We keep the paths of parks and campuses clean with pushed machines on early shifts that we can no longer staff.
We want a driverless outdoor sweeper with a high-dump rear bin that works a shift alone and empties itself.

1. Volume: 200 machines a year. Works cost no more than EUR 12,000 each, bought parts included. Special tooling for the whole machine no more than EUR 10,000.
2. Sweep leaves, paper and grit from paving, at least 700 mm wide in one pass and right up to kerbs and walls. Cans and bottles are not required. Dry paths must not raise a dust cloud.
3. Pass a 900 mm gate. For the store and the van: at most 1,300 mm long, 1,600 mm high and 170 kg empty.
4. Carry 20 kg or 40 litres of litter. Tip it unaided into our troughs, whose rims stand up to 550 mm above the ground.
5. Travel at 1 m/s or more on the level, climb 12 % paths, and run 5 hours on a charge.
6. Work in rain and in full sun, from 0 to 35 °C.
7. Work among pedestrians. Stop within 1 m from full speed on wet, level paving. Have an emergency stop that a bystander can reach. Where moving parts close on each other, leave the finger gap of ISO 13854 (25 mm) or stop on touch.
8. Charge unattended at a dock, which we will build to suit the machine, and also from a plug-in charger. One person must be able to push a stopped machine aside.
9. One person with hand tools changes the wearing parts on site, without taking off wheels or body panels.

---

**What the paths and the troughs ask for**

1. **Climbing.** I size the drive at the limits: 170 kg empty plus 20 kg of litter. On 12 % that needs 190 × 9.81 × 0.119 = 222 N, plus about 56 N of rolling drag at 3 %. On 270 mm wheels, 278 N × 0.135 m / 2 = 19 N m per wheel.

2. **Energy.** A 25.6 V, 100 Ah battery holds 2,560 Wh, so five hours allow a mean of 512 W. That rules out sweeping by suction alone. A slot of 700 × 20 mm at 30 m/s moves 0.42 m³/s, and at 2.5 kPa takes 1,050 W in the air itself. Brushes move the litter, and air only holds the dust.

**Getting litter off the ground and up to the bin**

3. **Two side brushes feed one roller.** The brushes are 330 mm across, 243 mm off centre, and span 816 mm. They reach 63 mm outside the tyres, for kerbs. Each arm swings on a pin against a spring. The brush lies 17 mm inboard of its pin, so a push from ahead folds it in, as one from the side does. Folded through 27°, its edge comes in almost to the tyre.

4. **The roller throws over itself.** It is 250 mm across and 440 wide, and turns at 750 rpm by a 4:1 toothed belt. It carries litter up the tunnel's front wall and over into the bin. A direct rearward throw needs a mouth near the floor, where the bin would lose its load as it rises.

5. **Both lifts float.** Each has one 500 N actuator, whose rod ends in a slot with 20 mm of travel. Brushes and roller ride on the ground by their own weight and follow wear.

6. **Dust.** A 200 W blower draws air from the tunnel through the bin and a 300 × 140 mm panel filter. A deflector over the mouth turns litter down, away from the filter.

**Lifting the bin without spilling it**

7. **Two pivots.** A bin fixed to one pair of arms would turn over as it rose and spill from its open top. So the arms swing 100° about a shaft 800 mm up, and a second pair of actuators turns the bin 490 mm down the arms. It rises within about 25° of level, then tips. A door shuts the mouth on the way up.

8. **Lift torque.** As the bin tips, its load swings out to 110 mm beyond the lower pivot. Bin and arms (about 20 kg) and litter then need at most 40 × 9.81 × 0.60 = 235 N m. Two 2,000 N rods act on 88 mm stowed and 91 mm raised: at least 352 N m. Their self-locking screws hold the bin up.

9. **Balance.** As the bin tips, litter, bin and arms lie up to 0.75 m behind the axle: at most 40 × 0.75 = 30 kg m. The 20.5 kg battery therefore sits 0.5 m ahead of it, giving back 10 kg m. The other 90 kg or so must give the remaining 20, so their centre must lie more than 0.22 m ahead of the axle. That is to be worked out from the parts' weights before release.

**Three wheels**

10. **Two driven rear wheels and a front castor.** A steered axle needs a linkage and can't turn on the spot. Each 250 W gearmotor gives 24 N m rated and 48 peak, against 19 needed. At 90 rpm it makes 1.27 m/s.

11. **Axles.** The wheel's middle lies 5 mm outside that of the outer 6205 bearing, so the axle hardly bends. With the bin raised, nearly all of the 190 kg rests on these two wheels. The housing's moment, 930 N × 71 mm = 66 N m, would bend the 3 mm side plate. Two cross ties 121 mm apart in height take it as about 550 N each.

**A body without moulds**

12. **Covers.** The tooling limit decides: moulds for a hood, front and sides would exceed it. The large covers are 2 mm 5052 sheet, laser-cut, then rolled at the corners or folded.

13. **Frame.** Welded 25 × 25 × 1.5 mm S235 tube, with 3 mm S355 side and pivot plates where wheels and arms load it.

**Dry electronics that stay cool**

14. **Sealed box, fins outside.** A vented box would let in rain and dust. The box is shut, and the computer, both drivers and the converter are screwed to its bare floor over two bonded fin packs. A sealed 120 mm fan blows through a duct beneath. The box stands over the battery, which keeps the machine short.

**People near a moving machine**

15. **See first, touch last.** The 12 mm deep safety edges can't absorb a stopping distance, so a lidar, a depth camera and 13 sonars cut the speed before contact. The stop button stands on the roof; when it is pressed the motors lose power and the wheel brakes close.

16. **Closing gaps.** The side plates keep 25 mm from the bin below the mouth seal. At mouth and rim the sheets close to about 12 mm, so the seals there are safety edges that reopen the bin. Each arm has one too.

**Cables**

17. The wheel motors' leads run down outside the side plates. Leads to moving parts have loops at the pivots. The bin's leads come down the right arm into two welded ducts, each wired through a 340 × 40 mm window.

**Making, at 200 a year**

- Tubes: sawn, drilled in jigs, welded, powder-coated.
- Plates and sheet: laser-cut, folded or rolled; no dedicated tools.
- Shafts, studs and housings: turned from bar or thick tube.
- Flaps and skirts: EPDM on steel-rule dies, the cheapest tooling here.
- Camera pod and contact cover: printed in PA12.
- Motors, actuators, wheels, brushes, sensors and seals: bought.

**Assembly and service**

1. Weld and coat the frame; press in the bushes.
2. Fit flaps, axle units, roller drive, wheels, then brush units.
3. Fit filter and fan, battery, then the electronics box, filled on the bench.
4. Fit the roller brush, then the wired bin with its arms.
5. Fit rear cover, lidar, nose, side panels, front and hood.
6. In service, with the bin raised, the roller's two half shells come out through a window in the ramp, and four star knobs release the filter downward. Nobody may work under it on the lift's screws alone, so a loose 14 mm steel pin, supplied with the machine, goes into a blind seat under each raised arm. The lift's 235 N m, taken 48 mm from the shaft, puts 4,900 N on the two; even one alone would be bent with only about 170 N/mm². The 3 mm pivot plates that hold the seats must still be calculated for this load before anyone relies on the pins.

**Check against the brief**

1. Cost and tooling: not costed; parts, work and dies must be priced against the two limits before release. Sheet covers, rule dies and bought drives serve it.
2. Width: 816 mm over the brushes. They lean forward, which lifts the bristles about 14 mm at their widest point, so the width that touches the ground and the reach to kerbs and walls are to be tested, as are dust and pick-up. If the bristles stop short, the lean must be reduced. The side brushes turn outside the suction; if they raise dust, they need shrouds or a water mist.
3. Gate: met, 816 mm. Length: met, about 1,170 mm with brushes raised. Height: met, 1,382 mm. Mass: planned at 130 kg, and still inside the limit at 150; to be weighed.
4. Payload: 20 kg, met by the lift. Volume: about 47 litres gross, but only about 18 lie level below the mouth; how far litter heaps is to be tested. Even a 45° heap adds only 0.29² / 2 × 0.47 = 0.020 m³, so 40 litres are missed and the bin must grow rearward, at a cost in balance. Trough: met. The shut bin passes at 621 mm; the open door then hangs to about 530 mm inside the trough.
5. Speed and slope: met, 1.27 m/s and 24 N m against 19. Five hours: to be tested. Roller, brushes, blower and electronics at full rating would draw about 720 W. At that draw the battery lasts 2,560 / 720 = 3.6 hours before any driving, so it must grow to suit the measured draw, and mass with it.
6. Weather: to be tested. I estimate under 60 °C in the box in full sun, so its units are bought for 70. The lid's knob holes lie inside its gasket, so each knob has a bonded seal under it.
7. Stopping: estimated 0.7 m, to be tested. Stop button: met, 1,264 mm up and 408 mm in from the brushes' outer edge. Gaps: 25 mm or safety edges round the bin and along its arms; the edges' response is to be tested. Missed at the bin's door, where the bin tips past its arms, and where arms and brush cranks meet their stop pegs, which close without an edge. The door, and the arms both where the bin passes and at their pegs, need safety edges; the cranks' pegs need fixed guards. Where these can lie, and how the edges' leads run, is to be worked out. Missed too at the two open pin seats: the arms' heads pass over them at 7 mm and could cut a fingertip, so a flush push-in plug must fill each seat outside service.
8. Dock contacts, charger socket and brake release: provided. Docking, and pushing by one person who must also hold the release, are to be tested.
9. Wearing parts: met for the roller brush, side brushes (three screws each, from below), filter and roller belt. Reach to the screws and nuts of flaps and skirts is to be tested. The belt's guard lies behind the left panel, so that panel has a hatch of 343 × 169 mm, held by five screws. Guard and belt come out there with the roller down, and the panel stays on.

Two risks I don't accept: there are no anti-tip wheels, so the bin rises only with 25 kg or less and on slopes under 3°. Someone leaning on it could still tip the machine, so it needs them, their reach to be worked out. The bin's rear has no safety edge, so reversing relies on sonars, low speed and a thrust limit. That edge must be added. The contact cover stands out 16 mm, and a 12 mm edge on the wall would lie behind it, so its mounting and its lead are to be worked out.

The anti-tip wheels, the missing guards and safety edges, the loose pins and the plugs for their seats, and the larger bin and battery aren't in the model that follows yet. It needs the wheels, guards, edges, pins and plugs before your first trials, and I hold back its release until it has the rest too.

design.py (build123d, millimetres) builds the pieces and their assembly, and ends with product, the parts list, where each made piece names the folder of its shop programs. Its other words: bodies: what moves as one, the first standing still; joins: how the copies of a body hold; joints: a tree, each at 0 in the pose drawn; stops: copies that meet at the end of a range; loops: pins that close a linkage; couples: gears, screws, belts and cables; rolls: how it runs on the floor; springs: their two ends; cables: drawn only; order: each copy with the way it comes from, and how far; show: about six seconds of the product at work; along: threaded on before the wire is fixed; bends: pressed aside as the other moves; carries: the load of its use; yearly: how many are made in a year; spec: the ratings, loads, sizes and flows of such a product; drives: what moves each axis; tools: tool points with their payload. Part 1 of 5:

FILE: design.py
"""Driverless outdoor sweeper with a high-dump rear bin. x: to its left, y: rearward, z: up; the origin lies on the floor under the rear axle."""
from collections import defaultdict
from contextlib import contextmanager
from functools import cache
from itertools import cycle
from math import acos, atan2, ceil, copysign, cos, degrees, dist, radians, sin, tan

from build123d import *

X, Y, Z = Vector(1, 0, 0), Vector(0, 1, 0), Vector(0, 0, 1)
SIDES = {"left": 1, "right": -1}
PITCH = {3: 0.5, 4: 0.7, 5: 0.8, 6: 1, 8: 1.25, 12: 1.5}
CLEAR = {3: 3.4, 4: 4.5, 5: 5.5, 6: 6.6, 8: 9, 12: 12.5}
CLINCH = {4: 5.4, 5: 6.4, 6: 8.7}  # holes for self-clinching nuts and standoffs
EDGE, RELIEF = 0.5, 1.5  # lead-in chamfer, and the width of a thread relief


def polar(centre, radius, angle):
    return centre[0] + radius * cos(radians(angle)), centre[1] + radius * sin(radians(angle))


def heading(a, b):
    return degrees(atan2(b[1] - a[1], b[0] - a[0]))


def ring_of(count, diameter, first=0, centre=(0, 0)):
    return [polar(centre, diameter / 2, first + k * 360 / count) for k in range(count)]


def corners_of(dx, dy, centre=(0, 0)):
    return [(centre[0] + i * dx / 2, centre[1] + j * dy / 2) for i in (1, -1) for j in (1, -1)]


def mirrored(*values):
    return [s * v for v in values for s in (1, -1)]


def crossing(a, angle_a, b, angle_b):
    run = dist(a, b) * sin(radians(angle_b - heading(a, b))) / sin(radians(angle_b - angle_a))
    return polar(a, run, angle_a)


def parallel(line, by):
    """The corners of the line that runs so far to the left of this one."""
    ways = [heading(a, b) for a, b in zip(line, line[1:])]
    return [polar(p, by / cos(radians(after - before) / 2), (before + after) / 2 + 90) for p, before, after in zip(line, ways[:1] + ways, ways + ways[-1:])]


# ---- Skin; points in the side view are (y, z)
SKIN, GAP = 2, 1.3
HALF, FRONT, CORNER, LEG = 300, -720, 75, 85
BAND_FOOT, BAND_TOP, EAVE, SLOPE, CREST_Y = 356, 420, 1078, 29, -425
MITRE = (SLOPE - 90) / 2
SEAM_Y = FRONT + LEG
TAIL, KNEE, HEEL, TOE, CHIN_Z = (135, 890), (135, 490), (-245, 105), (-470, 105), 250
CREST = crossing((FRONT, EAVE), SLOPE, (CREST_Y, 0), 90)
SHOULDER = heading(CREST, TAIL)
BIN_HALF, REAR, REAR_CORNER = 235, 272, 30
ROOF, ROOF_BREAK, ROOF_FALL = 1230, 150, 27
DECK_Z, COVER_FOOT = 505, 584  # the joint between bin and rear cover rises from the one to the other
COVER_FRONT, COVER_NOTCH = [(-10, 790), (-10, 930), (CREST_Y, 1170)], 17  # open downward round the lift shaft, so that it lifts off
COVER_SCREWS = [(215, 590), (15, 810)]
VENT, VENT_Z = (396, 9), 602
POD_D, POD_OUT, POD_Z, POD_SCREWS = 90, 26, 677, (120, 78)
RETURN = 62  # width of the side panel's shoulder
PANEL_SEAM, SEAM_STRAP, HANGING_HOLE = 515, (700, 24), (-480, 160, 7)  # the right panel is two sheets on a butt strap; panels hang by the hole for coating
BELT_WINDOW, BELT_WINDOW_AT, BELT_HATCH = (311, 178), (-298.5, 169), (-127, 274)  # open below, so that the belt guard comes out; the hatch laps it by 16
BELT_HATCH_SCREWS = [(y, 266) for y in (-462, -353, -244, -135)] + [(-462, 150)]
CLOSURE_TOP, CLOSURE_RUN, CLOSURE_INSET, CLOSURE_WEB = 635, 260, 4, 26
CLOSURE_Y, CLOSURE_STUDS = 113, [(96, 615), (96, 498), (-42, 340)]  # the upright leg stays 27 clear of the bin's arm
FALL, CLOSURE_SCREW_X, CLOSURE_SCREWS = heading(KNEE, HEEL), 284, (170, 198)  # down the slope from the knee
LIGHT_X, LIGHT_Z, LIGHT_D, LIGHT_BORE, LIGHT_FLANGE, LIGHT_STUDS, LIGHT_BACK = 136, 845, 112, 90, 140, 129, 12
CAMERA, CAMERA_Z, CAMERA_SCREWS = (80, 40, 26), 860, 44
PULL, PULL_X, PULL_Z, SIDE_PULL, SIDE_PULL_AT = (70, 22), 163, 1026, (110, 22), (-450, 565)
LOCK_Z, HOOD_LOCK, LOCK_D, LOCK_DEPTH, CAM, CATCH_X = 982, 32, 19, 25, (40, 16, 2.5), 22
LIGHT_WINDOW, LIGHT_RECESS, LIGHT_LEDGE = 80, 118, 4
HATCH_X, HATCH_Z = 195, (460, 680)
HATCH_LAP, FINGER_NOTCH, MAGNET_D, CATCH_PLAY = 16, (18, 40), 6, 0.6
TONGUE_X, TONGUE, TONGUE_LAP = 95, (30, 52), 12
PEGS, PEG_D, PEG_RISE, PEG_NECK, PEG_HEAD, PEG_THREAD = (140, 290), 14, 10, 8, 8.6, (5, 10)  # along the slope
GROMMET_HOLE, GROMMET_LIP, CREST_SEAL = 15, 2, (2 * (HALF - CORNER), 15, 12)
EAVE_SEAL, SHOULDER_SEAL, SHOULDER_SEAL_RUN, SHOULDER_SQUEEZE = (24, 8), (10, 8), 45, 2.5
SONAR_D, SONAR_Z, SONAR_X = 20, 400, 155
SIDE_SONARS, BIN_SONAR_X, BIN_SONAR_Z = [(-565, 322), (-605, 322)], (148, 190), 380
BUMPER, BUMPER_END, BUMPER_X, BUMPER_PITCH = (24, 12), -85, (65, 195), 210
BUMPER_RAIL, BUMPER_WALL, BUMPER_LEAD_X, BUMPER_LEAD_RUN, BUMPER_LEAD_D = 2, 1.5, 115, 245, 6
BUMPER_Y, SIDE_BUMPER_L = (SEAM_Y + GAP + BUMPER_END) / 2, BUMPER_END - SEAM_Y - GAP
BUMPER_Z, CHAMBER_Z = BAND_FOOT + 16.5, BAND_FOOT + BUMPER[0] / 4  # the screws pass the rail above the switching chamber
BUMPER_SCREWS = (-BUMPER_PITCH, 0, BUMPER_PITCH)
LIDAR_Y, LIDAR_D, LIDAR_H = -245, 103, 72
MAST_D, MAST_WALL, MAST_TOP, MAST_FOOT, MAST_HEAD = 55, 3, ROOF + 80, (94, 8), (LIDAR_D, 6)
MAST_SCREWS, LIDAR_SCREWS, MAST_BORES = 80, 36, (46, 24)  # the lidar's screws are driven through the foot and the tube
CABLE_HOLE, GASKET_T, GASKET_GAP = 20, 1.5, 1.2
MAST_H = MAST_TOP - ROOF - MAST_FOOT[1] - MAST_HEAD[1] - 2 * GASKET_GAP
SATELLITE_AT, RADIO_AT, BEACON_Y, STOP_Y, STOP_HOLE = (135, -225), [(188, -170), (160, -85)], -75, 70, 22.3

# ---- Switches behind the hatch
SWITCH_X, SWITCH_Y, SWITCH_EDGE, SWITCH_PANEL_Z = 259, -668, 286, (490, 664)
ISOLATOR, ISOLATOR_Z, ISOLATOR_KNOB, ISOLATOR_SCREWS = (46, 62, 40), 628, 32, 48
RESET_Z, RELEASE_Z, INLET_Z = 578, 545, 512

# ---- Frame
TUBE, TUBE_WALL, TUBE_R, PLATE, LINER, LEVER = 25, 1.5, 3, 3, 1.5, 5
FRAME = 230  # half width over the tubes
TUBE_X, SPAN, FLANK = FRAME - TUBE / 2, 2 * (FRAME - TUBE), FRAME + PLATE
FRONT_POST, MID_POST, REAR_POST = -627.5, CREST_Y + TUBE / 2, -47.5
BASE_Z, SHELF_RAIL_Z, CATCH_Z, BEAM_Z, ROOF_RAIL_Z = 392.5, 702.5, 1010, DECK_Z - TUBE / 2, ROOF - SKIN - TUBE / 2
BASE_TOP, BASE_FOOT, BASE_END, ROOF_END = BASE_Z + TUBE / 2, BASE_Z - TUBE / 2, -250, 140
RAIL_DEPTH, RAIL_START = SKIN + PEG_RISE + GROMMET_LIP + TUBE / 2, 80  # slope rail: under the hood's face, and from the eave
NOSE_SCREWS, SCREW_WAY = (70, 170), 11
POST_D, POST_HEAD, POST_SPIGOT, POST_THREAD = 12, (16, 18), (8, 2), (5, 13)  # tapped through one template after welding: the head takes 3 mm of drift
PANEL_HOLE, CLOSURE_HOLE = 6.6, 10  # M5 screws float 0.8 in the panels, and 2.5 in the closures, under large washers
PANEL_POSTS = [(MID_POST, 980), (MID_POST, 785), (-590, BASE_Z), (-590, SHELF_RAIL_Z), (REAR_POST, 600)]
EDGE_POSTS = [(-335, 335), (-140, 335)]  # they back the side panel where it carries the safety edge
AXLE_TIES, PIVOT_TIE, PLATE_FOOT = [(12, 73), (-22, 194)], (110, 817.5), 60
CASTOR_POST, CASTOR_H, CASTOR_PLATE, CASTOR_BOLTS, CASTOR_D, TRAIL = 50, 160, (92, 100, 5), (70, 78), 125, 35
CASTOR_Y = FRONT_POST + (TUBE + CASTOR_POST) / 2
MOUTH_Y = REAR_POST + TUBE / 2
TUNNEL, TUNNEL_T = [(-352, 90), (-352, 225), (-290, 315), (MOUTH_Y, 474)], 1.2
RAMP = [(-72, 70), (-72, 200), (MOUTH_Y, 246), (MOUTH_Y, DECK_Z)]
RAMP_WINDOW, MOUTH_Z = (444, 200), 368  # the roller's halves come out through it
FLAP_W, FLAP_Z, FLAP_X, FLAP_T, FLAP_SETTING, FLOOR_GAP = 456, 80, (60, 180), 3, 8, 2
FRONT_FLAP_Z, FRONT_FLAP_T, FINGERS, SLIT = 100, 2, 7, (2, 78)  # its fingers reach the floor, and bend back over litter
SKIRT_W, SKIRT_EAR, SKIRT_Z, SKIRT_Y, STRAP = 256, 12, 62, (-100, 0, 100), 16
TIE_BASE, TIE_LOOP = (19, 3), (28, 9)  # mounts for the harness
DRIVE_CABLE = (-54, 180)

# ---- Traction
TYRE_D, TYRE_W, TYRE_X, RIM_D, RIM_HOLES, WHEEL_BOLTS, WHEEL_PILOT, LUGS = 270, 85, 260, 195, 128, 46, 30, 18
AXLE = (0, TYRE_D / 2)
AXLE_D, AXLE_END, SEAL_D, HUB_D, HUB_X, HUB_T = 25, 190, 32, 62, 332, 10
AXLE_KEY, AXLE_BEARING, INNER_BEARING_X, OUTER_BEARING_X = (8, 7, 32), (25, 52, 15), 238, 290
BEARING_GRIP = 0.02  # outer rings in their aluminium seats, N7
SEAT_GRIP = 0.01  # inner rings on the axle, k5
KEY_GRIP = 0.02  # keys in their keyways, P9
HOUSING_END, HOUSING_D, HOUSING_PILOT, HOUSING_FLANGE, HOUSING_BOLTS = 315, 63, 60, (90, 10), 76

# ---- Cross shafts, levers and actuator eyes
SHAFT_D, SHAFT_SQUARE, BUSH_D, LEVER_X, END_PLAY = 20, 16, 23, 240, 0.3
BOSS_D, BOSS_L, BUSH_BORE = 30, 15, 20.25
SHIM = (20.1, 28, 2)  # picked for each frame from 0.1 to 4, to set the end play
LEVER_HUB, LEVER_R, SQUARE_PLAY = (36, 22), 24, 0.02
LEVER_SPIGOT, SQUARE_LEAD = (32, 28), 2.5  # two flats clock the hub in its lever; the square is broached after welding, located by the lever's far end
LEVER_OUT, LEVER_HUB_OUT, END_THREAD = LEVER_X + LEVER, LEVER_X + LEVER_HUB[1], (8, 16)
STOP_PEG = (14, LEVER_OUT + 1 - FRAME)
EYE_D, EYE_W, STUD_D, STUD_SPIGOT, STUD_SHORT, CLIP_GROOVE = 10, 16, 18, 12, 12, (8, 1.05)
PIN_END = 2.5  # beyond the groove of a clip
EYE_X = LEVER_OUT + STUD_SHORT + EYE_W / 2
FLOAT, FLOAT_BUSH = 20, 12  # slot in the roller's and the brushes' lift rods; sweeping, the rod runs on by half of it, and they ride on the ground

# ---- Roller
ROLLER, ROLLER_D, ROLLER_HALF, ROLLER_CORE, ROLLER_BORE = (-215, 125), 250, 220, 70, 25
ROLLER_PIVOT, ROLLER_MOTOR, ARCH = (-390, 110), (-416, 210), 130
ROLLER_LIFT = (-8, 16)  # 24 mm down to press the bristles on and follow their wear, 48 mm up
ROLLER_EYES = [(-305, 317), (-305, 125)]
DOOR_SCREWS = [polar(ROLLER, ARCH + 10, a) for a in (48, 82, 116, 150)]  # all clear of the tyre
ROLLER_BEARING, CAP_SCREWS, CAP_FLANGE, MOTOR_SCREWS = (20, 47, 14), 66, (78, 6), 60
SHELL_SCREWS, SHELL_SEAT, SHELL_GAP = (120, -100), 26, 0.5  # the brush is two half shells; their screws lie unevenly, so that they fit only one way round
TEETH, BELT_PITCH, BELT_W, BELT_X = (18, 72), 5, 15, 272
PULLEY_R = [n * BELT_PITCH / 6.2832 - 0.57 for n in TEETH]  # HTD 5M: the tips lie 0.57 under the pitch line
PULLEY_X, PULLEY_END, PULLEY_KEY = LEVER_OUT + ROLLER_BEARING[2], 277, (6, 6, 14)
BELT_LINE = heading(ROLLER_MOTOR, ROLLER)
GUARD_RUNS = (72, 132)
GUARD_POSTS = [polar(ROLLER_MOTOR, run, BELT_LINE) for run in GUARD_RUNS]
GUARD_X = (LEVER_OUT + 7, LEVER_OUT + 40)

# ---- Side brushes; in the crank's frame, which leans BRUSH_TILT about its shaft
BRUSH_SHAFT, BRUSH_TILT, YIELD = (-455, 303), 5, 27
BRUSH_LIFT = (-5, 15)  # below 0 it follows the ground and the bristles' wear, down to the pegs, which take a knock on the brushes
BRUSH_LEVER, BRUSH_ANCHOR, CRANK_NOSE = 80, (-375, 475), (-102, 6, 12)
CRANK_EDGE = degrees(acos((LEVER_R - 13) / BRUSH_LEVER)) + BRUSH_TILT - BRUSH_LIFT[0]  # the way that the lever's top edge faces at the stop
CRANK_PEG = polar(polar(BRUSH_SHAFT, LEVER_R + STOP_PEG[0] / 2, CRANK_EDGE), 55, CRANK_EDGE - 90)
BLOCK, BLOCK_TAIL, BLOCK_Y, BLOCK_SCREWS, YIELD_PIN, YIELD_BUSH = (30, 60, 40), 3, -66, 36, 16, 18
STOP_R, STOP_D, STOP_THREAD = 24, 10, (6, 14)  # the stop is the head of a screw
HOOK_POST, HOOK_GROOVE, HOOK_THREAD = 10, (5, 2), (5, 16)
BLOCK_X = LEVER_OUT + BLOCK[0] / 2
ARM_TOP, ARM_T = -BLOCK[2] / 2 - 1, 8
SPRING_POST, SPRING_LUG, ARM_POST, SPRING_RUN = 12, 14, (-42, 0), 75
SPRING_D, SPRING_WIRE, SPRING_COILS, SPRING_FREE = 11, 1.5, 30, 64
BRUSH_AT = (-17, -138)  # inboard of its pin: a push from ahead folds it in, as one from the side does
WORM_BOX, WORM_SCREWS, WORM_SHAFT = (72, 72, 80), 56, 15
HUB_FLANGE, HUB_BOSS = 12, 34
BRUSH_HUB, BRUSH_BOLTS, DISC, BRUSH_D, BRISTLE_H = (76, 30), 56, (125, 18), 330, 111

# ---- Bin
SEAL, SEAL_GAP, SQUEEZE = 10, 12, 1.5  # the seals are safety edges: the sheets close no nearer than this, and a hand between them opens the bin again
SEAL_T = SEAL_GAP + SQUEEZE
BIN_FRONT, BIN_FLOOR, BIN_SILL = MOUTH_Y + LINER + SEAL_GAP, 88, (9, 3)
MOUTH, MOUTH_SEAL, MOUTH_SEAL_Z, MOUTH_LEAD = (410, 176), (446, 212), 374, (-227, 440)
BIN_STEP, BIN_LIP = [(120, BIN_FLOOR), (52, 200), (BIN_FRONT, 253)], 20  # tipped, this wall falls 40 degrees to the mouth
FINGER_GAP = 25  # ISO 13854
RIM_Z, RIM_RISE, RIM_FACE = DECK_Z - SEAL_GAP, 30, 65  # the rim ends in a steep face: its seal meets the deck at 42 degrees, and wipes 1.7 mm
RIM_KNEE, RIM_END = (155, RIM_Z), (REAR - 2 * SKIN, 568)
RIM = [(BIN_FRONT, RIM_Z), RIM_KNEE, crossing(RIM_KNEE, RIM_RISE, RIM_END, RIM_FACE), RIM_END]
JOINT = parallel(RIM, SEAL_GAP)[1:3]  # where the deck and the rear cover's edge turn upward
RIM_FLANGE, RIM_SEAL_HALF, RIM_SEAL_R, DECK_END = (16, 22), BIN_HALF - 3, 38, 590  # the flange's width at the sides, and its depth at the rear
RIM_LEADS = [((BIN_FRONT + BIN_LIP + 15, RIM_Z), 0), (polar(RIM_KNEE, 70, RIM_RISE), RIM_RISE)]  # the seal's two leads, and the rim's slope there
DEFLECTOR_Z, DEFLECTOR_HALF, DEFLECTOR = 472, 165, ((14, 90), (150, -18), (20, -60))  # length and heading of its foot, its face and its lip
LIFT_PIVOT, TIP_PIVOT, LIFT, TIP = (160, 800), (160, 310), 100, 100
LIFT_EYE = polar(LIFT_PIVOT, 140, -90 - LIFT / 2)
HOME_PEG = polar(polar(LIFT_PIVOT, 120, -90 - LIFT / 2), LEVER_R + STOP_PEG[0] / 2, 180 - LIFT / 2)  # stowed, the arm's head lies against it
PROP_PIN, PROP_HOLE = 14, (14.5, 15)
PROP_AT = polar(polar(LIFT_PIVOT, 48, LIFT / 2 - 90), LEVER_R + PROP_PIN / 2 + 2, 180 + LIFT / 2)  # in service, a loose pin here holds up the raised arm's head
BIN_SWITCH = (146, 545)  # it sees the arm over the last 7 mm of the rim's way
LIFT_ANCHOR = (MID_POST + TUBE / 2 + 22, SHELF_RAIL_Z)
TIP_ANCHOR, TIP_EYE = (160, 750), polar(TIP_PIVOT, 71, TIP / 2)
ARM_TUBE, ARM_Z, LINK, LINK_SCREWS = (20, 40, 2), (400, 775), (32, 6), (418, 452)
ARM_OUT = LEVER_X + ARM_TUBE[0]
ARM_EDGE_Z = (405, 680)  # a safety edge leads each arm along the rear cover
LINK_X, TIP_X = ARM_OUT - ARM_TUBE[2] - LINK[1], ARM_OUT + STUD_SHORT + EYE_W / 2
TRUNNION, TRUNNION_SCREWS, TRUNNION_PIN, LINK_BUSH, DOUBLER = (50, 28, 4), 36, 16, 18, 6
SKID, SKID_D, SKID_W, SKID_BORE, SKID_SCREWS = (225, 68), 44, 15.6, 8.1, (101, 118)
CONTACT_COVER, CONTACT_AT, CONTACT_X, CONTACT_SCREWS = (72, 276, 16), (-79, 216), 18, (52, 216)
CONTACT, CONTACT_FLATS, CONTACT_NECK, CONTACT_STUD, CONTACT_WALL, LUG_OFFSET = (12, 8), 10, 8, (5, 10), 4, 8.5
BIN_GLANDS, GLAND_HOLE, CONTACT_HOLE_Z, BIN_DRAIN = [(232, 410), (232, 155)], 16.5, 150, (135, 100)
DUCT, LEAD_DUCT_Z, CHARGE_DUCT_Z, DUCT_GLAND = (76, 50), 390, 168, (-150, 245)  # welded in from wall to wall, and wired through a window
DUCT_WINDOW, DUCT_WINDOW_X, DUCT_LID, DUCT_GASKET, DUCT_GASKET_GAP = (340, 40), 22, (366, 68), 3, 2
DUCT_SCREWS = corners_of(330, 54) + corners_of(110, 54)

# ---- Door of the bin's mouth: open along the tunnel's roof for sweeping, shut for lifting
DOOR, DOOR_OPEN, KNUCKLE, HINGE, KNUCKLES = (430, 188, 3), 60, 8, (420, 16, 1.5), 15
DOOR_HINGE = (BIN_FRONT - KNUCKLE / 2, 464)
DOOR_X, CHEEK = 185, 25
DOOR_EYE, DOOR_ANCHOR = (BIN_FRONT + CHEEK, 430), (REAR - SKIN - DUCT[1] - CHEEK, 400)

# ---- Filter, battery and electronics
FILTER, FILTER_RIM, FILTER_GAP, FILTER_Y, KNOBS = (300, 140, 50), 12, 5, 64, (322, 70)
FILTER_SEAT, FILTER_BOX, FILTER_MOUNTS, DECK_WINDOW = (430, 176), (294, 134, 70), (406, 110), (352, 150)
FAN_INLET, FAN_SCREWS, SHAKER_X, SHAKER_SCREWS = 90, 120, 120, 60
OUTLET, OUTLET_X, OUTLET_END, OUTLET_GAP = (64, 54), -44, 150, 5
MOUNT_H = 15
SEAT_Z = DECK_Z + LINER + MOUNT_H
FAN_Z = SEAT_Z + PLATE + FILTER_BOX[2]
OUTLET_AT = (OUTLET_X, FILTER_Y + OUTLET_END + OUTLET_GAP, FAN_Z + 8 + OUTLET[1] / 2)
EXHAUST_HALF, EXHAUST_T, EXHAUST_FLOOR = VENT[0] / 2 + 4, 1, 594
EXHAUST = [(REAR - SKIN, 608), (REAR - SKIN, 618), (OUTLET_AT[1], 668), (OUTLET_AT[1], EXHAUST_FLOOR)]  # from the fan to the vent, under the camera pod
BATTERY, BATTERY_Y, TRAY, TIE_X = (370, 180, 225), -500, (408, 2), 195
BOX, SHELF_Y, MOUNTS = (392, 540, 155), -340, (340, 440)
SHELF_Z, SHELF_ANGLE_L = SHELF_RAIL_Z + TUBE / 2 + MOUNT_H, 50  # a short angle under each mount: the fins and their fan pass between them
BOARD, BOARD_AT, BOARD_HOLES, BOARD_T, BOARD_RISE = (180, 120), (-95, -275), (170, 110), 1.6, 10
LID, LID_T, LID_GASKET, LID_GAP = (BOX[0] + 12, BOX[1] + 12, 18), 1, (8, 5), 3.4
BOX_LUG, LID_STANDOFF, LID_KNOB_X, LID_KNOB_Y = (26, 20), 10, 178, (-245, -8, 245)
ENTRY, ENTRY_HOLE, ENTRY_X, ENTRY_Z, ENTRY_PITCH = (147, 58, 17), (112, 36), 85, 107, (13.5, 18)  # the cut-out is that of a 24-pole heavy connector
ENTRIES = {f"{end} {side} entry": (s, way) for end, way in (("Front", -1), ("Rear", 1)) for side, s in SIDES.items()}
PLUG_ROWS = (-48, 50)
UNITS = {  # place in the box, size, sockets
    "Charge guard": ((-130, -550), (50, 64, 30), 4), "Main fuse": ((-72, -550), (36, 90, 35), 5), "Contactor": ((-14, -550), (56, 70, 65), 3),
    "Bus block": ((51, -550), (50, 104, 35), 7), "Converter": ((105, -420), (70, 104, 35), 7), "Traction driver": ((0, -420), (130, 120, 42), 9),
    "Roller driver": ((-110, -420), (80, 110, 36), 5), "Safety relay": ((168, -420), (45, 114, 75), 15), "Router": ((123, -550), (60, 100, 28), 6),
    "Receiver": ((65, -275), (80, 90, 30), 4), "Sonar hub": ((155, -275), (60, 90, 26), 8), "Computer": ((0, -140), (220, 120, 62), 10)}
COOLED = ("Computer", "Traction driver", "Roller driver", "Converter")  # their base plates lie on the bare floor over the fins, in heat-conducting paste
UNIT_SCREW_INSET, COOLED_SCREW_INSET = 12, 6

# ---- Cooling under the electronics box: a fan blows up into a duct, and out through a pack of fins at each end
FIN_PACK, FIN_T, FIN_PITCH = (240, 70, 30), 0.4, 4
FIN_Y = sorted({UNITS[name][0][1] for name in COOLED})
FIN_DUCT, FIN_DUCT_Y = (FIN_PACK[0] + 2, FIN_Y[1] - FIN_Y[0] + FIN_PACK[1], FIN_PACK[2] + 0.5), sum(FIN_Y) / 2  # inside
FIN_DUCT_T, FIN_DUCT_FLANGE, FIN_DUCT_STUDS, FIN_DUCT_TIE = 1, 22, (268, 240), (38, 150)
COOLING_FAN, COOLING_FAN_HOLES, COOLING_FAN_BORE, COOLING_FAN_HUB = (120, 120, 25), (105, 105), 116, 44
GUARD_WIRE = 1.6


def on_slope(run, depth=0):
    """The point that lies so far up the hood from the eave, and so deep under its face."""
    return polar(polar((FRONT, EAVE), run, SLOPE), depth, SLOPE - 90)


UP_SLOPE, OFF_SLOPE = Vector(0, *polar((0, 0), 1, SLOPE)), Vector(0, *polar((0, 0), 1, SLOPE + 90))
NOSE_SONARS = [(Vector(x, FRONT, SONAR_Z), -Y) for x in (-SONAR_X, 0, SONAR_X)] + [
    (Vector(s * (HALF - CORNER), FRONT + CORNER, SONAR_Z) + Vector(s, -1, 0).normalized() * CORNER, Vector(s, -1, 0).normalized()) for s in (1, -1)]
ROOF_FITTINGS = {"Satellite antenna": [(x, SATELLITE_AT[1]) for x in mirrored(SATELLITE_AT[0])], "Radio antenna": [(s * x, y) for x, y in RADIO_AT for s in (1, -1)],
                 "Beacon": [(0, BEACON_Y)]}
BOARD_PLUGS = {  # middles of the vehicle board's sockets
    **{name: (x, PLUG_ROWS[0]) for name, x in zip(("left lift", "right lift", "left tip", "right tip", "brush lift", "roller lift", "door"), range(-69, 70, 23))},
    **{name: (x, PLUG_ROWS[1]) for name, x in zip(("supply", "left brush", "right brush", "shaker"), range(-70, 0, 20))},
    **{name: (x, PLUG_ROWS[1]) for name, x in zip(("standby", "lights", "beacon", "fan", "bus"), range(10, 71, 15))}}


def unit_screws(name):
    (x, y), (width, depth, _), _ = UNITS[name]
    columns, inset = mirrored(width / 4) if width > depth else [0], COOLED_SCREW_INSET if name in COOLED else UNIT_SCREW_INSET
    return [(x + dx, y + dy) for dx in columns for dy in mirrored(depth / 2 - inset)]


def unit_sockets(name):
    _, size, count = UNITS[name]
    columns = ceil(count * 13 / (size[1] - 10))
    rows = ceil(count / columns)
    return [((k // rows + 0.5 - columns / 2) * 20, (k % rows + 0.5 - rows / 2) * (size[1] - 10) / rows) for k in range(count)]


# ======== Sketching and feature helpers
LOW, HIGH, CUT = (Align.CENTER, Align.CENTER, Align.MIN), (Align.CENTER, Align.CENTER, Align.MAX), Mode.SUBTRACT


def at(point, way=Z, across=None):
    """The place whose z points along way."""
    return Plane(origin=point, z_dir=way, x_dir=across or (Y if abs(Vector(way).X) > 0.5 else X)).location


def outline(corners, mode=Mode.ADD):
    """A polygon in the open sketch; a corner (x, y, radius) is rounded."""
    points, arcs = [Vector(c[0], c[1]) for c in corners], []
    for k, corner in enumerate(corners):
        p, r = points[k], corner[2] if len(corner) > 2 else 0
        a, b = (points[k - 1] - p).normalized(), (points[(k + 1) % len(points)] - p).normalized()
        half = radians(a.get_angle(b)) / 2
        arcs.append((p + a * (r / tan(half)), p + (a + b).normalized() * (r / sin(half) - r), p + b * (r / tan(half))) if r else (p, None, p))
    edges = [Edge.make_three_point_arc(*arc) for arc in arcs if arc[1] is not None]
    edges += [Edge.make_line(arcs[k - 1][2], arc[0]) for k, arc in enumerate(arcs) if (arcs[k - 1][2] - arc[0]).length > 1e-4]
    add(Face(Wire(edges)), mode=mode)


def around(circles, mode=Mode.ADD):
    """The taut outline round circles (x, y, radius), listed anticlockwise."""
    normals = [heading(a, b) - degrees(acos((a[2] - b[2]) / dist(a[:2], b[:2]))) for a, b in zip(circles, circles[1:] + circles[:1])]
    edges = []
    for k, c in enumerate(circles):
        start, turn, following = normals[k - 1], (normals[k] - normals[k - 1]) % 360, circles[(k + 1) % len(circles)]
        edges.append(Edge.make_three_point_arc(*(polar(c, c[2], start + turn * f) for f in (0, 0.5, 1))))
        edges.append(Edge.make_line(polar(c, c[2], normals[k]), polar(following, following[2], normals[k])))
    add(Face(Wire(edges)), mode=mode)


def strip(line, thickness, radius=None):
    """The section of a folded sheet that lies to the left of the line."""
    radius, ways = radius or thickness, [heading(a, b) for a, b in zip(line, line[1:])]
    near, far = [line[0]], [polar(line[0], thickness, ways[0] + 90)]
    for p, before, after in zip(line[1:], ways, ways[1:]):
        turn = (after - before + 180) % 360 - 180
        near.append((*p, radius + thickness * (turn > 0)))
        far.append((*polar(p, thickness / cos(radians(turn / 2)), before + turn / 2 + 90), radius + thickness * (turn < 0)))
    outline(near + [line[-1], polar(line[-1], thickness, ways[-1] + 90)] + far[::-1])


def holes(points, diameter):
    with Locations(*points):
        Circle(diameter / 2, mode=CUT)


def hub_hole(centre):
    with BuildSketch() as seat:
        with Locations(centre):
            Circle(LEVER_SPIGOT[0] / 2 + 0.1)
            Rectangle(LEVER_SPIGOT[1] + 0.2, LEVER_HUB[0], mode=Mode.INTERSECT)
    add(seat.sketch, mode=CUT)


def drill(points, way, diameter, depth):
    """Holes into the face that looks along way."""
    with Locations(*[at(p, way) for p in points]):
        Cylinder(diameter / 2, depth, align=HIGH, mode=CUT)


def tap(points, way, size, depth):
    """Blind threads, drilled three pitches deeper."""
    drill(points, way, size, depth)
    drill(points, way, size - PITCH[size], depth + 3 * PITCH[size])


def window(point, way, size, depth, radius, across=None):
    with BuildSketch(Plane(at(point, way, across))) as shape:
        RectangleRounded(*size, radius)
    extrude(shape.sketch, amount=-depth, mode=CUT)


def turned(corners):
    """A body of revolution about z; a corner (radius, z, chamfer) is broken."""
    points = []
    for k, corner in enumerate(corners):
        near = (corners[k - 1], corners[(k + 1) % len(corners)])
        points += [polar(corner, corner[2], heading(corner, n)) for n in near] if len(corner) > 2 else [corner]
    with BuildSketch(Plane.XZ) as section:
        outline(points)
    revolve(section.sketch, Axis.Z)


def flange(plane, a, b, height, thickness):
    """A leg folded up from the edge a to b of the sheet that lies on the plane, left of that edge."""
    along = (plane.from_local_coords(b) - plane.from_local_coords(a)).normalized()
    with BuildSketch(Plane(plane.from_local_coords(a), along.cross(plane.z_dir), -along)) as section:
        strip([(0, 0), (2 * thickness, 0), (2 * thickness, height)], thickness)
    extrude(section.sketch, amount=dist(a, b), dir=along)


def wrap(plane, half, radius, depth, side_view):
    """Sheet rolled to a U that opens along the plane's y, trimmed to an outline in the side view, with edges square to its face."""
    with BuildPart() as trim:
        with BuildSketch(Plane.YZ):
            outline(side_view)
        extrude(amount=half + 10, both=True)
    with BuildLine(plane.offset(-200)) as section:
        FilletPolyline((-half, depth), (-half, 0), (half, 0), (half, depth), radius=radius)
    for edge in section.line.edges():
        for face in Face.extrude(edge, plane.z_dir * 1600).intersect(trim.part).faces():
            inward = plane.from_local_coords((0, depth)) - face.center()
            add(Solid.thicken(face, SKIN if face.normal_at().dot(inward) > 0 else -SKIN))


def fold(line, thickness, plan):
    """Sheet that lies on a line in the side view, cut to a sketch in plan, with edges square to its face."""
    with BuildPart() as trim:
        extrude(plan, amount=ROOF)
    with BuildLine(Plane.YZ.offset(-HALF)) as section:
        FilletPolyline(*line, radius=2 * thickness)
    for edge in section.line.edges():
        for face in Face.extrude(edge, X * 2 * HALF).intersect(trim.part).faces():
            add(Solid.thicken(face, copysign(thickness, face.normal_at().Z)))


def tube(length, size=(TUBE, TUBE, TUBE_WALL), start=0):
    with BuildSketch(Plane.XY.offset(start)) as section:
        RectangleRounded(size[0], size[1], 2 * size[2])
        RectangleRounded(size[0] - 2 * size[2], size[1] - 2 * size[2], size[2], mode=CUT)
    extrude(section.sketch, amount=length)


def rod(diameter, low, high, centre=(0, 0), mode=Mode.ADD):
    with Locations((*centre, low)):
        Cylinder(diameter / 2, high - low, align=LOW, mode=mode)


def block(size, low, high, radius, centre=(0, 0), mode=Mode.ADD):
    with BuildSketch(Plane.XY.offset(low)) as section:
        with Locations(centre):
            RectangleRounded(size[0], size[1], radius)
    extrude(section.sketch, amount=high - low, mode=mode)


def plain_tube(length, size=(TUBE, TUBE, TUBE_WALL)):
    with BuildPart() as part:
        tube(length, size)
    return part.part


def post_carrier(length, seats):
    """A tube of the frame, with holes in its outer wall that locate the panel posts."""
    with BuildPart() as part:
        tube(length)
        drill([(TUBE / 2, 0, z) for z in seats], X, POST_SPIGOT[0] + 0.2, TUBE_WALL)
    return part.part


def plain_ring(bore, outside, height):
    with BuildPart() as part:
        rod(outside, 0, height)
        rod(bore, 0, height, mode=CUT)
    return part.part


# ======== Welded frame
POST_SEATS = {"Mid post": [z - BASE_TOP for _, z in PANEL_POSTS[:2]], "Base rail": [PANEL_POSTS[2][0] - FRONT_POST + TUBE / 2],
              "Front stay": [PANEL_POSTS[3][0] - FRONT_POST - TUBE / 2], "Rear post": [PANEL_POSTS[4][1] - BEAM_Z + TUBE / 2]}


def make_cross_tube():
    return plain_tube(SPAN)


def make_plate_tie():
    return plain_tube(2 * FRAME)


def make_bush_boss():
    return plain_ring(BUSH_D, BOSS_D, BOSS_L)


def make_prop_seat():  # blind, to keep the rain out
    with BuildPart() as part:
        rod(BOSS_D, -PROP_HOLE[1] - 3, 0)
        drill([(0, 0, 0)], Z, *PROP_HOLE)
    return part.part


def make_stop_peg():
    with BuildPart() as part:
        rod(STOP_PEG[0], 0, STOP_PEG[1])
    return part.part


def make_nose_tube():
    with BuildPart() as part:
        tube(SPAN)
        drill([(TUBE / 2, 0, SPAN / 2 + x) for x in mirrored(*NOSE_SCREWS)], X, SCREW_WAY, TUBE_WALL)
        drill([(-TUBE / 2, 0, SPAN / 2 + x) for x in mirrored(*NOSE_SCREWS)], -X, CLEAR[6], TUBE_WALL)
    return part.part


def make_base_rail():
    return post_carrier(BASE_END - FRONT_POST + TUBE / 2, POST_SEATS["Base rail"])


FRONT_POST_H = crossing(on_slope(0, RAIL_DEPTH + TUBE / 2), SLOPE, (FRONT_POST, 0), 90)[1] - BASE_TOP
SLOPE_RAIL_L = dist(on_slope(RAIL_START, RAIL_DEPTH), crossing(on_slope(0, RAIL_DEPTH), SLOPE, (CREST_Y, 0), 90))


def make_front_post():
    with BuildPart() as part:
        tube(FRONT_POST_H + TUBE)
        split(bisect_by=Plane((0, 0, FRONT_POST_H), z_dir=OFF_SLOPE), keep=Keep.BOTTOM)
    return part.part


def make_slope_rail():
    with BuildPart() as part:
        tube(SLOPE_RAIL_L + TUBE)
        split(bisect_by=Plane((0, 0, SLOPE_RAIL_L), z_dir=(0, -sin(radians(SLOPE)), cos(radians(SLOPE)))), keep=Keep.BOTTOM)
        drill([(0, -TUBE / 2, run - RAIL_START) for run in PEGS], -Y, GROMMET_HOLE, TUBE)
    return part.part


def make_mid_post():
    return post_carrier(ROOF - SKIN - BASE_TOP, POST_SEATS["Mid post"])


def make_rear_post():
    return post_carrier(ROOF_RAIL_Z - BEAM_Z, POST_SEATS["Rear post"])


def make_roof_rail():
    return plain_tube(ROOF_END - MID_POST - TUBE / 2)


def make_front_stay():
    return post_carrier(MID_POST - FRONT_POST - TUBE, POST_SEATS["Front stay"])


def make_rear_stay():
    return plain_tube(REAR_POST - MID_POST - TUBE)


def make_outrigger():
    return plain_tube(2 * (EYE_X - FRAME) - 14)


def make_castor_post():
    return plain_tube(BASE_TOP - CASTOR_H - CASTOR_PLATE[2], (CASTOR_POST, CASTOR_POST, 2))


def make_castor_plate():
    with BuildPart() as part:
        with BuildSketch():
            RectangleRounded(*CASTOR_PLATE[:2], 10)
            holes(corners_of(*CASTOR_BOLTS), CLEAR[8])
            holes([(0, 0)], 8)  # drain
        extrude(amount=CASTOR_PLATE[2])
    return part.part


SHELF_HOLE = (0, TUBE / 2 + 1, (SPAN - MOUNTS[0]) / 2)


def make_shelf_angle():
    with BuildPart() as part:
        with BuildSketch():
            outline([(0, 0), (TUBE, 0), (TUBE, PLATE), (PLATE, PLATE), (PLATE, TUBE), (0, TUBE)])
        extrude(amount=SHELF_ANGLE_L)
        drill([SHELF_HOLE], -X, CLEAR[5], PLATE)
    return part.part


def make_side_plate():
    rear, foot, nose, notch = MOUTH_Y + LINER, PLATE_FOOT, BRUSH_SHAFT[0] - 25, TUNNEL[0][0] - 8
    low, step, high = parallel(BIN_STEP, FINGER_GAP)  # its rear edge stays clear of the closing bin, up to the mouth seal
    with BuildPart() as part:
        with BuildSketch(Plane.YZ):
            outline([(46, foot, 20), (*crossing(low, heading(low, step), (46, 0), 90), 8), (*step, 8), (*crossing(step, heading(step, high), (rear, 0), 90), 8),
                     (rear, DECK_Z), (CREST_Y, DECK_Z, 10), (CREST_Y, BASE_TOP - 5, 6), (nose, BASE_TOP - 5, 6),
                     (nose, 272, 12), (notch, 256, 20), (notch, 162, 20), (-418, 148, 14), (-418, foot, 24)])
            holes([ROLLER], 2 * ARCH)
            with Locations((ROLLER[0], ROLLER[1] / 2)):
                Rectangle(2 * ARCH, ROLLER[1], mode=CUT)
            outline([(-335, 420, 10), (-175, 420, 10), (-95, 480, 8), (-335, 480, 10)], CUT)
            holes([AXLE], HOUSING_PILOT + 0.2)
            holes(ring_of(4, HOUSING_BOLTS, 45, AXLE), CLEAR[6])
            holes([ROLLER_PIVOT, BRUSH_SHAFT], BOSS_D + 0.2)
            holes(EDGE_POSTS, POST_D + 0.2)
            holes([CRANK_PEG], STOP_PEG[0] + 0.2)
            holes([ROLLER_EYES[0], BRUSH_ANCHOR], STUD_SPIGOT + 0.2)
            holes([DRIVE_CABLE], CABLE_HOLE)
            holes(DOOR_SCREWS, CLINCH[5])
        extrude(amount=PLATE)
    return part.part


def make_pivot_plate():
    front, (post_y, post_z) = REAR_POST - TUBE / 2 + 5, PANEL_POSTS[-1]
    with BuildPart() as part:
        with BuildSketch(Plane.YZ):
            outline([(front, DECK_Z), JOINT[0], crossing(JOINT[0], RIM_RISE, (238, 0), 90), (238, 610, 20), (186, 830, 26), (front, 830, 5)])
            outline([(-10, 535, 15), (120, 535, 15), (120, 570, 15), (165, 620, 15), (135, 715, 15), (-10, 715, 15)], CUT)
            holes([HOME_PEG], STOP_PEG[0] + 0.2)
            holes([BIN_SWITCH], CLEAR[12])
            holes([(post_y, post_z)], 32)
            holes([LIFT_PIVOT, PROP_AT], BOSS_D + 0.2)
            holes(COVER_SCREWS, CLINCH[5])
        extrude(amount=PLATE)
    return part.part


def make_tunnel_hood():
    with BuildPart() as part:
        with BuildSketch(Plane.YZ):
            strip(TUNNEL, TUNNEL_T)
        extrude(amount=FRAME, both=True)
        drill([(x, TUNNEL[0][0], FRONT_FLAP_Z) for x in mirrored(*FLAP_X)], Y, CLEAR[4], TUNNEL_T)
    return part.part


def make_ramp():
    with BuildPart() as part:
        with BuildSketch(Plane.YZ):
            strip(RAMP[::-1], LINER)
        extrude(amount=FRAME, both=True)
        window((0, MOUTH_Y, MOUTH_Z), -Y, RAMP_WINDOW, LINER, 12)
        drill([(x, RAMP[0][0], FLAP_Z) for x in mirrored(*FLAP_X)], -Y, CLEAR[4], LINER)
    return part.part


def make_filter_deck():
    half, rear, corner = BIN_HALF - SKIN - 0.5, REAR - SKIN - 0.5, REAR_CORNER - SKIN - 0.5
    with BuildSketch() as plan:
        outline([(-half, MOUTH_Y), (half, MOUTH_Y), (half, rear, corner), (-half, rear, corner)])
        Rectangle(2 * FRAME, 2 * REAR, mode=Mode.INTERSECT)
    with BuildPart() as part:
        fold([(MOUTH_Y, DECK_Z), *JOINT, crossing(JOINT[1], RIM_FACE, (0, DECK_END), 0)], LINER, plan.sketch)
        window((0, FILTER_Y, DECK_Z), -Z, DECK_WINDOW, LINER, 6)
        drill([(*p, DECK_Z) for p in corners_of(*FILTER_MOUNTS, (0, FILTER_Y))], -Z, CLEAR[5], LINER)
    return part.part


def make_battery_tray():
    half, t = BATTERY[1] / 2 + 2 * TRAY[1], TRAY[1]
    with BuildPart() as part:
        with BuildSketch(Plane.YZ):
            strip([(-half, 16), (-half, 0), (half, 0), (half, 16)], t)
        extrude(amount=TRAY[0] / 2, both=True)
        for x in mirrored(82):
            window((x, 16, t), Z, (136, 108), t, 15)
        drill([(x, 0, t) for x in mirrored(TIE_X)], Z, 8, t)
    return part.part


def make_lidar_plate():
    with BuildPart() as part:
        with BuildSketch():
            Rectangle(SPAN, 90)
            holes([(0, 0)], CABLE_HOLE)
            holes(ring_of(4, MAST_SCREWS, 45), CLEAR[5])
            holes([(x, y - LIDAR_Y) for x, y in ROOF_FITTINGS["Satellite antenna"]], 36)
        extrude(amount=PLATE)
    return part.part


def make_lock_catch():
    near, far, post = LOCK_DEPTH - CATCH_PLAY, LOCK_DEPTH + CAM[2] + CATCH_PLAY, FRONT_POST - TUBE / 2
    root, foot, top = HOOD_LOCK - CAM[1] / 2 - CATCH_PLAY, LOCK_Z - 14, LOCK_Z + CAM[1] / 2 + CATCH_PLAY
    with BuildPart() as part:
        with BuildSketch(Plane.YZ):
            outline([(post, CATCH_Z - 16), (post, CATCH_Z + 16), (*on_slope(52, far), 4), on_slope(root, far), on_slope(root, near), (*on_slope(45, near), 2),
                     (*on_slope(45, 13), 4), (*on_slope(12, 13), 6), (FRONT + 14, foot, 4), (FRONT + near, foot, 2), (FRONT + near, top), (FRONT + far, top),
                     (FRONT + far, foot, 2)])
        extrude(amount=PLATE)
    return part.part


CLEVIS_HALF = EYE_W / 2 + 1.5 + PLATE


def make_fork_cheek():
    root, (y, z), half = MID_POST + TUBE / 2, LIFT_ANCHOR, TUBE / 2 - TUBE_R
    with BuildPart() as part:
        with BuildSketch(Plane.YZ):
            outline([(root, z - half), (y + 14, z - 14, 11), (y + 14, z + 14, 11), (root, z + half)])
            holes([LIFT_ANCHOR], EYE_D + 0.2)
        extrude(amount=PLATE)
    return part.part


def make_switch_panel():
    low, high = SWITCH_PANEL_Z
    with BuildPart() as part:
        with BuildSketch(Plane.XY.offset(low)):
            strip([(FRAME, FRONT_POST + TUBE / 2 - TUBE_R), (FRAME, SWITCH_Y), (SWITCH_EDGE, SWITCH_Y)], SKIN)
        extrude(amount=high - low)
        drill([(SWITCH_X, SWITCH_Y, z) for z in (RESET_Z, RELEASE_Z, INLET_Z)], -Y, STOP_HOLE, SKIN)  # IEC 60947-5-1 push button holes
        drill([(SWITCH_X, SWITCH_Y, ISOLATOR_Z)], -Y, ISOLATOR_KNOB + 1, SKIN)
        drill([(SWITCH_X, SWITCH_Y, ISOLATOR_Z + dz) for dz in mirrored(ISOLATOR_SCREWS / 2)], -Y, CLEAR[4], SKIN)
    return part.part


def make_closure_stay():  # its y runs down the slope from the knee
    out, (first, last) = CLOSURE_SCREW_X + 8, CLOSURE_SCREWS
    with BuildPart() as part:
        with BuildSketch():
            outline([(FLANK, 270), (FLANK, 245), (FLANK + 6, 245), (out - 20, first - 10, 5), (out, first - 10, 5), (out, last + 15, 10), (FLANK + 20, 270, 10)])
            holes([(CLOSURE_SCREW_X, run) for run in CLOSURE_SCREWS], CLINCH[5])
        extrude(amount=SKIN / 2, both=True)
    return part.part


POST_L = HALF - SKIN - FRAME


def make_panel_post():
    (spigot, depth), r, head, neck = POST_SPIGOT, POST_D / 2, POST_HEAD[0] / 2, POST_L - POST_HEAD[1]
    with BuildPart() as part:
        turned([(0, -depth), (spigot / 2, -depth, EDGE), (spigot / 2, 0), (r, 0), (r, neck - head + r), (head, neck), (head, POST_L, EDGE), (0, POST_L)])
        tap([(0, 0, POST_L)], Z, *POST_THREAD)
    return part.part


def clipped_pin(diameter, seat, grip, groove):
    """The corners of a pin that rises from seat and ends in the groove of a clip."""
    r, top = diameter / 2 - 0.03, seat + grip
    return [(r, seat), (r, top), (groove[0] / 2, top), (groove[0] / 2, top + groove[1]), (r, top + groove[1]), (r, top + groove[1] + PIN_END, EDGE),
            (0, top + groove[1] + PIN_END)]


def relief(size):
    return size - 1.5 * PITCH[size]

def threaded_end(size, length):
    """The corners of a thread with its relief, under a shoulder at z = 0."""
    return [(0, -length), (size / 2, -length, EDGE), (size / 2, -RELIEF), (relief(size) / 2, -RELIEF), (relief(size) / 2, 0)]


def eye_stud(length, spigot=PLATE):
    with BuildPart() as part:
        turned([(0, -spigot), (STUD_SPIGOT / 2, -spigot, EDGE), (STUD_SPIGOT / 2, 0), (STUD_D / 2, 0), (STUD_D / 2, length - END_PLAY, EDGE),
                *clipped_pin(EYE_D, length - END_PLAY, EYE_W + 2 * END_PLAY, CLIP_GROOVE)])
    return part.part


def make_short_stud():
    return eye_stud(STUD_SHORT)


def make_arm_stud():
    return eye_stud(STUD_SHORT, ARM_TUBE[0])


def make_long_stud():
    return eye_stud(EYE_X - EYE_W / 2 - FLANK)


# ======== Traction: z of these pieces is the distance from the robot's middle
AXLE_KEY_X = AXLE_END + 4 + AXLE_KEY[2] / 2
CIRCLIP = (23.9, 1.3)  # DIN 471 groove for 25


def key_seat(shaft, key, middle):
    """The keyway of DIN 6885 in the shaft's +y side."""
    with BuildSketch(Plane((0, shaft / 2, middle), Z, Y)) as seat:
        SlotOverall(key[2] - KEY_GRIP, key[0] - KEY_GRIP)
    extrude(seat.sketch, amount=-key_depth(key), mode=CUT)


def key_depth(key):
    return key[1] / 2 + 0.5


def make_axle():
    r, seat, groove, shoulder = AXLE_D / 2 - 0.01, (AXLE_D + SEAT_GRIP) / 2, INNER_BEARING_X - CIRCLIP[1], OUTER_BEARING_X + AXLE_BEARING[2]
    with BuildPart() as part:
        turned([(0, AXLE_END), (r, AXLE_END, 1), (r, groove), (CIRCLIP[0] / 2, groove), (CIRCLIP[0] / 2, INNER_BEARING_X), (seat, INNER_BEARING_X),
                (seat, shoulder - RELIEF), (seat - 0.3, shoulder - RELIEF), (seat - 0.3, shoulder), (SEAL_D / 2, shoulder, 1), (SEAL_D / 2, HUB_X - HUB_T), (HUB_D / 2, HUB_X - HUB_T, EDGE), (HUB_D / 2, HUB_X, EDGE),
                (WHEEL_PILOT / 2 - 0.05, HUB_X), (WHEEL_PILOT / 2 - 0.05, HUB_X + 5, 1), (0, HUB_X + 5)])
        key_seat(AXLE_D, AXLE_KEY, AXLE_KEY_X)
        drill([(*p, HUB_X) for p in ring_of(6, WHEEL_BOLTS)], Z, 6, HUB_T)
    return part.part


def make_axle_housing():
    seat, start, collar = (AXLE_BEARING[1] - BEARING_GRIP) / 2, FRAME + 0.5, FLANK + HOUSING_FLANGE[1]
    with BuildPart() as part:
        turned([(seat, start, EDGE), (HOUSING_PILOT / 2, start, EDGE), (HOUSING_PILOT / 2, FLANK), (HOUSING_FLANGE[0] / 2, FLANK, EDGE),
                (HOUSING_FLANGE[0] / 2, collar, EDGE),
                (HOUSING_D / 2, collar), (HOUSING_D / 2, HOUSING_END, 1), (seat, HOUSING_END, 1), (seat, OUTER_BEARING_X), (seat - 3, OUTER_BEARING_X),
                (seat - 3, INNER_BEARING_X + AXLE_BEARING[2]), (seat, INNER_BEARING_X + AXLE_BEARING[2])])
        drill([(*p, collar) for p in ring_of(4, HOUSING_BOLTS, 45)], Z, CLEAR[6], HOUSING_FLANGE[1])
    return part.part


# ======== Cross shafts and roller
SHAFT_END = LEVER_HUB_OUT - 0.5


def make_cross_shaft():
    r, square = SHAFT_D / 2 - 0.03, SHAFT_SQUARE - SQUARE_PLAY
    with BuildPart() as part:
        turned([(0, -SHAFT_END), (r, -SHAFT_END, SQUARE_LEAD), (r, SHAFT_END, SQUARE_LEAD), (0, SHAFT_END)])
        for s in SIDES.values():
            with BuildSketch(Plane.XY.offset(s * LEVER_X)):
                Circle(SHAFT_D)
                Rectangle(square, square, mode=CUT)
            extrude(amount=s * LEVER_HUB[1], mode=CUT)
            tap([(0, 0, s * SHAFT_END)], Z * s, *END_THREAD)
    return part.part


def make_lever_hub():
    (diameter, length), (spigot, flats), bore = LEVER_HUB, LEVER_SPIGOT, SHAFT_SQUARE / 2 - EDGE
    with BuildPart() as part:
        turned([(bore, 0, 2 * EDGE), (spigot / 2, 0, EDGE), (spigot / 2, LEVER), (diameter / 2, LEVER), (diameter / 2, length, EDGE), (bore, length)])
        with Locations(*[(x, 0, 0) for x in mirrored(flats / 2 + 2)]):
            Box(4, spigot, LEVER, align=LOW, mode=CUT)
        Box(SHAFT_SQUARE, SHAFT_SQUARE, length, align=LOW, mode=CUT)
    return part.part


def make_pivot_bush():  # its collar lies captive between boss and lever; pressed in, its bore closes by 0.1
    bore, seat, collar = BUSH_BORE / 2, BUSH_D / 2 + 0.05, LEVER_X - SHIM[2] - FLANK - END_PLAY
    with BuildPart() as part:
        turned([(bore, -BOSS_L), (seat, -BOSS_L, EDGE), (seat, 0), (BOSS_D / 2, 0), (BOSS_D / 2, collar, EDGE), (bore, collar, EDGE)])
    return part.part


ROLLER_ENDS = (-PULLEY_X + 0.5, PULLEY_END - 0.5)
PULLEY_KEY_X = (PULLEY_X + PULLEY_END) / 2


def make_roller_shaft():
    r, seat, (low, high) = ROLLER_BORE / 2, ROLLER_BEARING[0] / 2 - 0.015, ROLLER_ENDS  # the inner rings slide on, and the end screws clamp them
    with BuildPart() as part:
        turned([(0, low), (seat, low, EDGE), (seat, -LEVER_OUT), (r, -LEVER_OUT, EDGE), (r, LEVER_OUT, EDGE), (seat, LEVER_OUT), (seat, high, EDGE), (0, high)])
        key_seat(ROLLER_BEARING[0], PULLEY_KEY, PULLEY_KEY_X)
        drill([(0, ROLLER_BORE / 2, x) for x in SHELL_SCREWS], Y, 6, ROLLER_BORE)
        tap([(0, 0, high)], Z, *END_THREAD)
        tap([(0, 0, low)], -Z, *END_THREAD)
    return part.part


def make_bearing_cap():
    seat, width = (ROLLER_BEARING[1] - BEARING_GRIP) / 2, ROLLER_BEARING[2]
    rim, t = CAP_FLANGE[0] / 2, CAP_FLANGE[1]
    with BuildPart() as part:
        turned([(seat, 0, EDGE), (rim, 0, EDGE), (rim, t, EDGE), (28, t), (28, width + 3, 1), (seat - 3, width + 3), (seat - 3, width), (seat, width)])
        drill([(*p, t) for p in ring_of(3, CAP_SCREWS, 90)], Z, CLEAR[5], t)
    return part.part


def roller_arm_holes():
    hub_hole(ROLLER_PIVOT)
    holes([ROLLER], ROLLER_BEARING[1] - 6)
    holes(ring_of(3, CAP_SCREWS, 90, ROLLER), 5)


def make_drive_arm():  # it is also the back of the belt guard
    with BuildPart() as part:
        with BuildSketch(Plane.YZ):
            around([(*ROLLER_PIVOT, LEVER_R), (*ROLLER, 68), (*ROLLER_MOTOR, 46)])
            roller_arm_holes()
            holes(GUARD_POSTS, 5)
            with Locations(ROLLER_MOTOR):  # slots to tension the belt
                SlotCenterToCenter(6, 32.4, rotation=BELT_LINE, mode=CUT)
            with Locations(*ring_of(4, MOTOR_SCREWS, BELT_LINE + 45, ROLLER_MOTOR)):
                SlotCenterToCenter(6, CLEAR[5], rotation=BELT_LINE, mode=CUT)
        extrude(amount=LEVER)
    return part.part


def make_idler_arm():
    with BuildPart() as part:
        with BuildSketch(Plane.YZ):
            around([(*ROLLER_PIVOT, LEVER_R), (*ROLLER, 42)])
            roller_arm_holes()
            holes([ROLLER_EYES[1]], STUD_SPIGOT + 0.2)
        extrude(amount=LEVER)
    return part.part


def make_roller_door():
    y, reach, foot = ROLLER[0], ARCH + 9, SKIRT_Z - 10
    swing = heading(ROLLER_PIVOT, ROLLER)
    with BuildPart() as part:
        with BuildSketch(Plane.YZ):
            outline([(y - reach, foot, 5), (y + reach, foot, 5), (y + reach, 192, 20), (y + 75, 274, 40), (y - 75, 274, 40), (y - reach, 205, 20)])
            with Locations(ROLLER_PIVOT):
                SlotArc(Edge.make_circle(dist(ROLLER_PIVOT, ROLLER), start_angle=swing + ROLLER_LIFT[0], end_angle=swing + ROLLER_LIFT[1]), ROLLER_BORE + 6, mode=CUT)
            holes(DOOR_SCREWS, CLEAR[5])
            holes([(y + dy, SKIRT_Z) for dy in SKIRT_Y], CLEAR[4])
        extrude(amount=SKIN)
    return part.part


def make_belt_guard():
    face, run = Plane((0, 0, GUARD_X[1] + LINER), X, -Z), dist(ROLLER_MOTOR, ROLLER)
    flat = lambda along, aside=0: polar(polar((ROLLER_MOTOR[0], -ROLLER_MOTOR[1]), along, -BELT_LINE), aside, 90 - BELT_LINE)
    half = [(run + 61, 29), (run + 14, 64), (-22, 30)]
    web = [flat(*p) for p in half] + [flat(along, -aside) for along, aside in half[::-1]]
    with BuildPart() as part:
        with BuildSketch(face):
            outline(web)
            holes([flat(post) for post in GUARD_RUNS], CLEAR[5])
        extrude(amount=LINER)
        for a, b in zip(web, web[1:] + web[:1]):
            flange(face, polar(a, 1, heading(a, b)), polar(b, 1, heading(b, a)), GUARD_X[1] + LINER - GUARD_X[0], LINER)
    return part.part


def hanging_strip(half_outline, screws, thickness=FLAP_T):
    """Rubber whose screws lie on the x axis, in slots that let it down as it wears."""
    half = [(*corner, 3)[:3] for corner in half_outline]
    with BuildPart() as part:
        with BuildSketch():
            outline(half + [(-x, y, r) for x, y, r in half[::-1]])
            with Locations(*[(x, FLAP_SETTING / 2) for x in screws]):
                RectangleRounded(CLEAR[4], FLAP_SETTING + CLEAR[4], 2, mode=CUT)
        extrude(amount=thickness)
    return part.part


def clamp_strap(length, screws):
    with BuildPart() as part:
        with BuildSketch():
            RectangleRounded(length, STRAP, 3)
            holes([(x, 0) for x in screws], CLEAR[4])
        extrude(amount=SKIN)
    return part.part


def make_front_flap():
    foot, (width, depth) = FLOOR_GAP - FRONT_FLAP_Z, SLIT
    slits = [((k + 0.5) * FLAP_W / FINGERS + side * width / 2, foot + rise, 0.8)
             for k in range(FINGERS // 2) for side, rise in ((-1, 0), (-1, depth), (1, depth), (1, 0))]
    return hanging_strip([*slits, (FLAP_W / 2, foot), (FLAP_W / 2, STRAP / 2 + FLAP_SETTING)], mirrored(*FLAP_X), FRONT_FLAP_T)


def make_rear_flap():
    return hanging_strip([(FLAP_W / 2, FLOOR_GAP - FLAP_Z), (FLAP_W / 2, STRAP / 2 + FLAP_SETTING)], mirrored(*FLAP_X))


def make_flap_strap():
    return clamp_strap(FLAP_W, mirrored(*FLAP_X))


def make_skirt():
    half, ear, step = SKIRT_W / 2, SKIRT_W / 2 + SKIRT_EAR, PLATE_FOOT - 2 - SKIRT_Z
    return hanging_strip([(ear, FLOOR_GAP - SKIRT_Z), (ear, step), (half, step), (half, STRAP / 2 + FLAP_SETTING)], SKIRT_Y)


def make_skirt_strap():
    return clamp_strap(SKIRT_W, SKIRT_Y)


# ======== Side brushes
CRANK_SCREWS = [(BLOCK_Y + dy, CRANK_NOSE[1]) for dy in mirrored(BLOCK_SCREWS / 2)]
SPRING_Z = ARM_TOP + SPRING_POST
HOOK_SEAT = (HOOK_GROOVE[0] + SPRING_WIRE) / 2  # from a post's axis to the wire of its hook
SPRING_FITTED = SPRING_RUN + 2 * HOOK_SEAT
YIELD_GRIP, YIELD_GROOVE = BLOCK[2] + 2 + END_PLAY, (12, 1.35)


def make_brush_crank():
    with BuildPart() as part:
        with BuildSketch(Plane.YZ):
            around([CRANK_NOSE, (0, 0, LEVER_R), (BRUSH_LEVER, 0, 13), (0, 0, LEVER_R)])
            hub_hole((0, 0))
            holes(CRANK_SCREWS, CLEAR[8])
            holes([(BRUSH_LEVER, 0)], STUD_SPIGOT + 0.2)
        extrude(amount=LEVER)
    return part.part
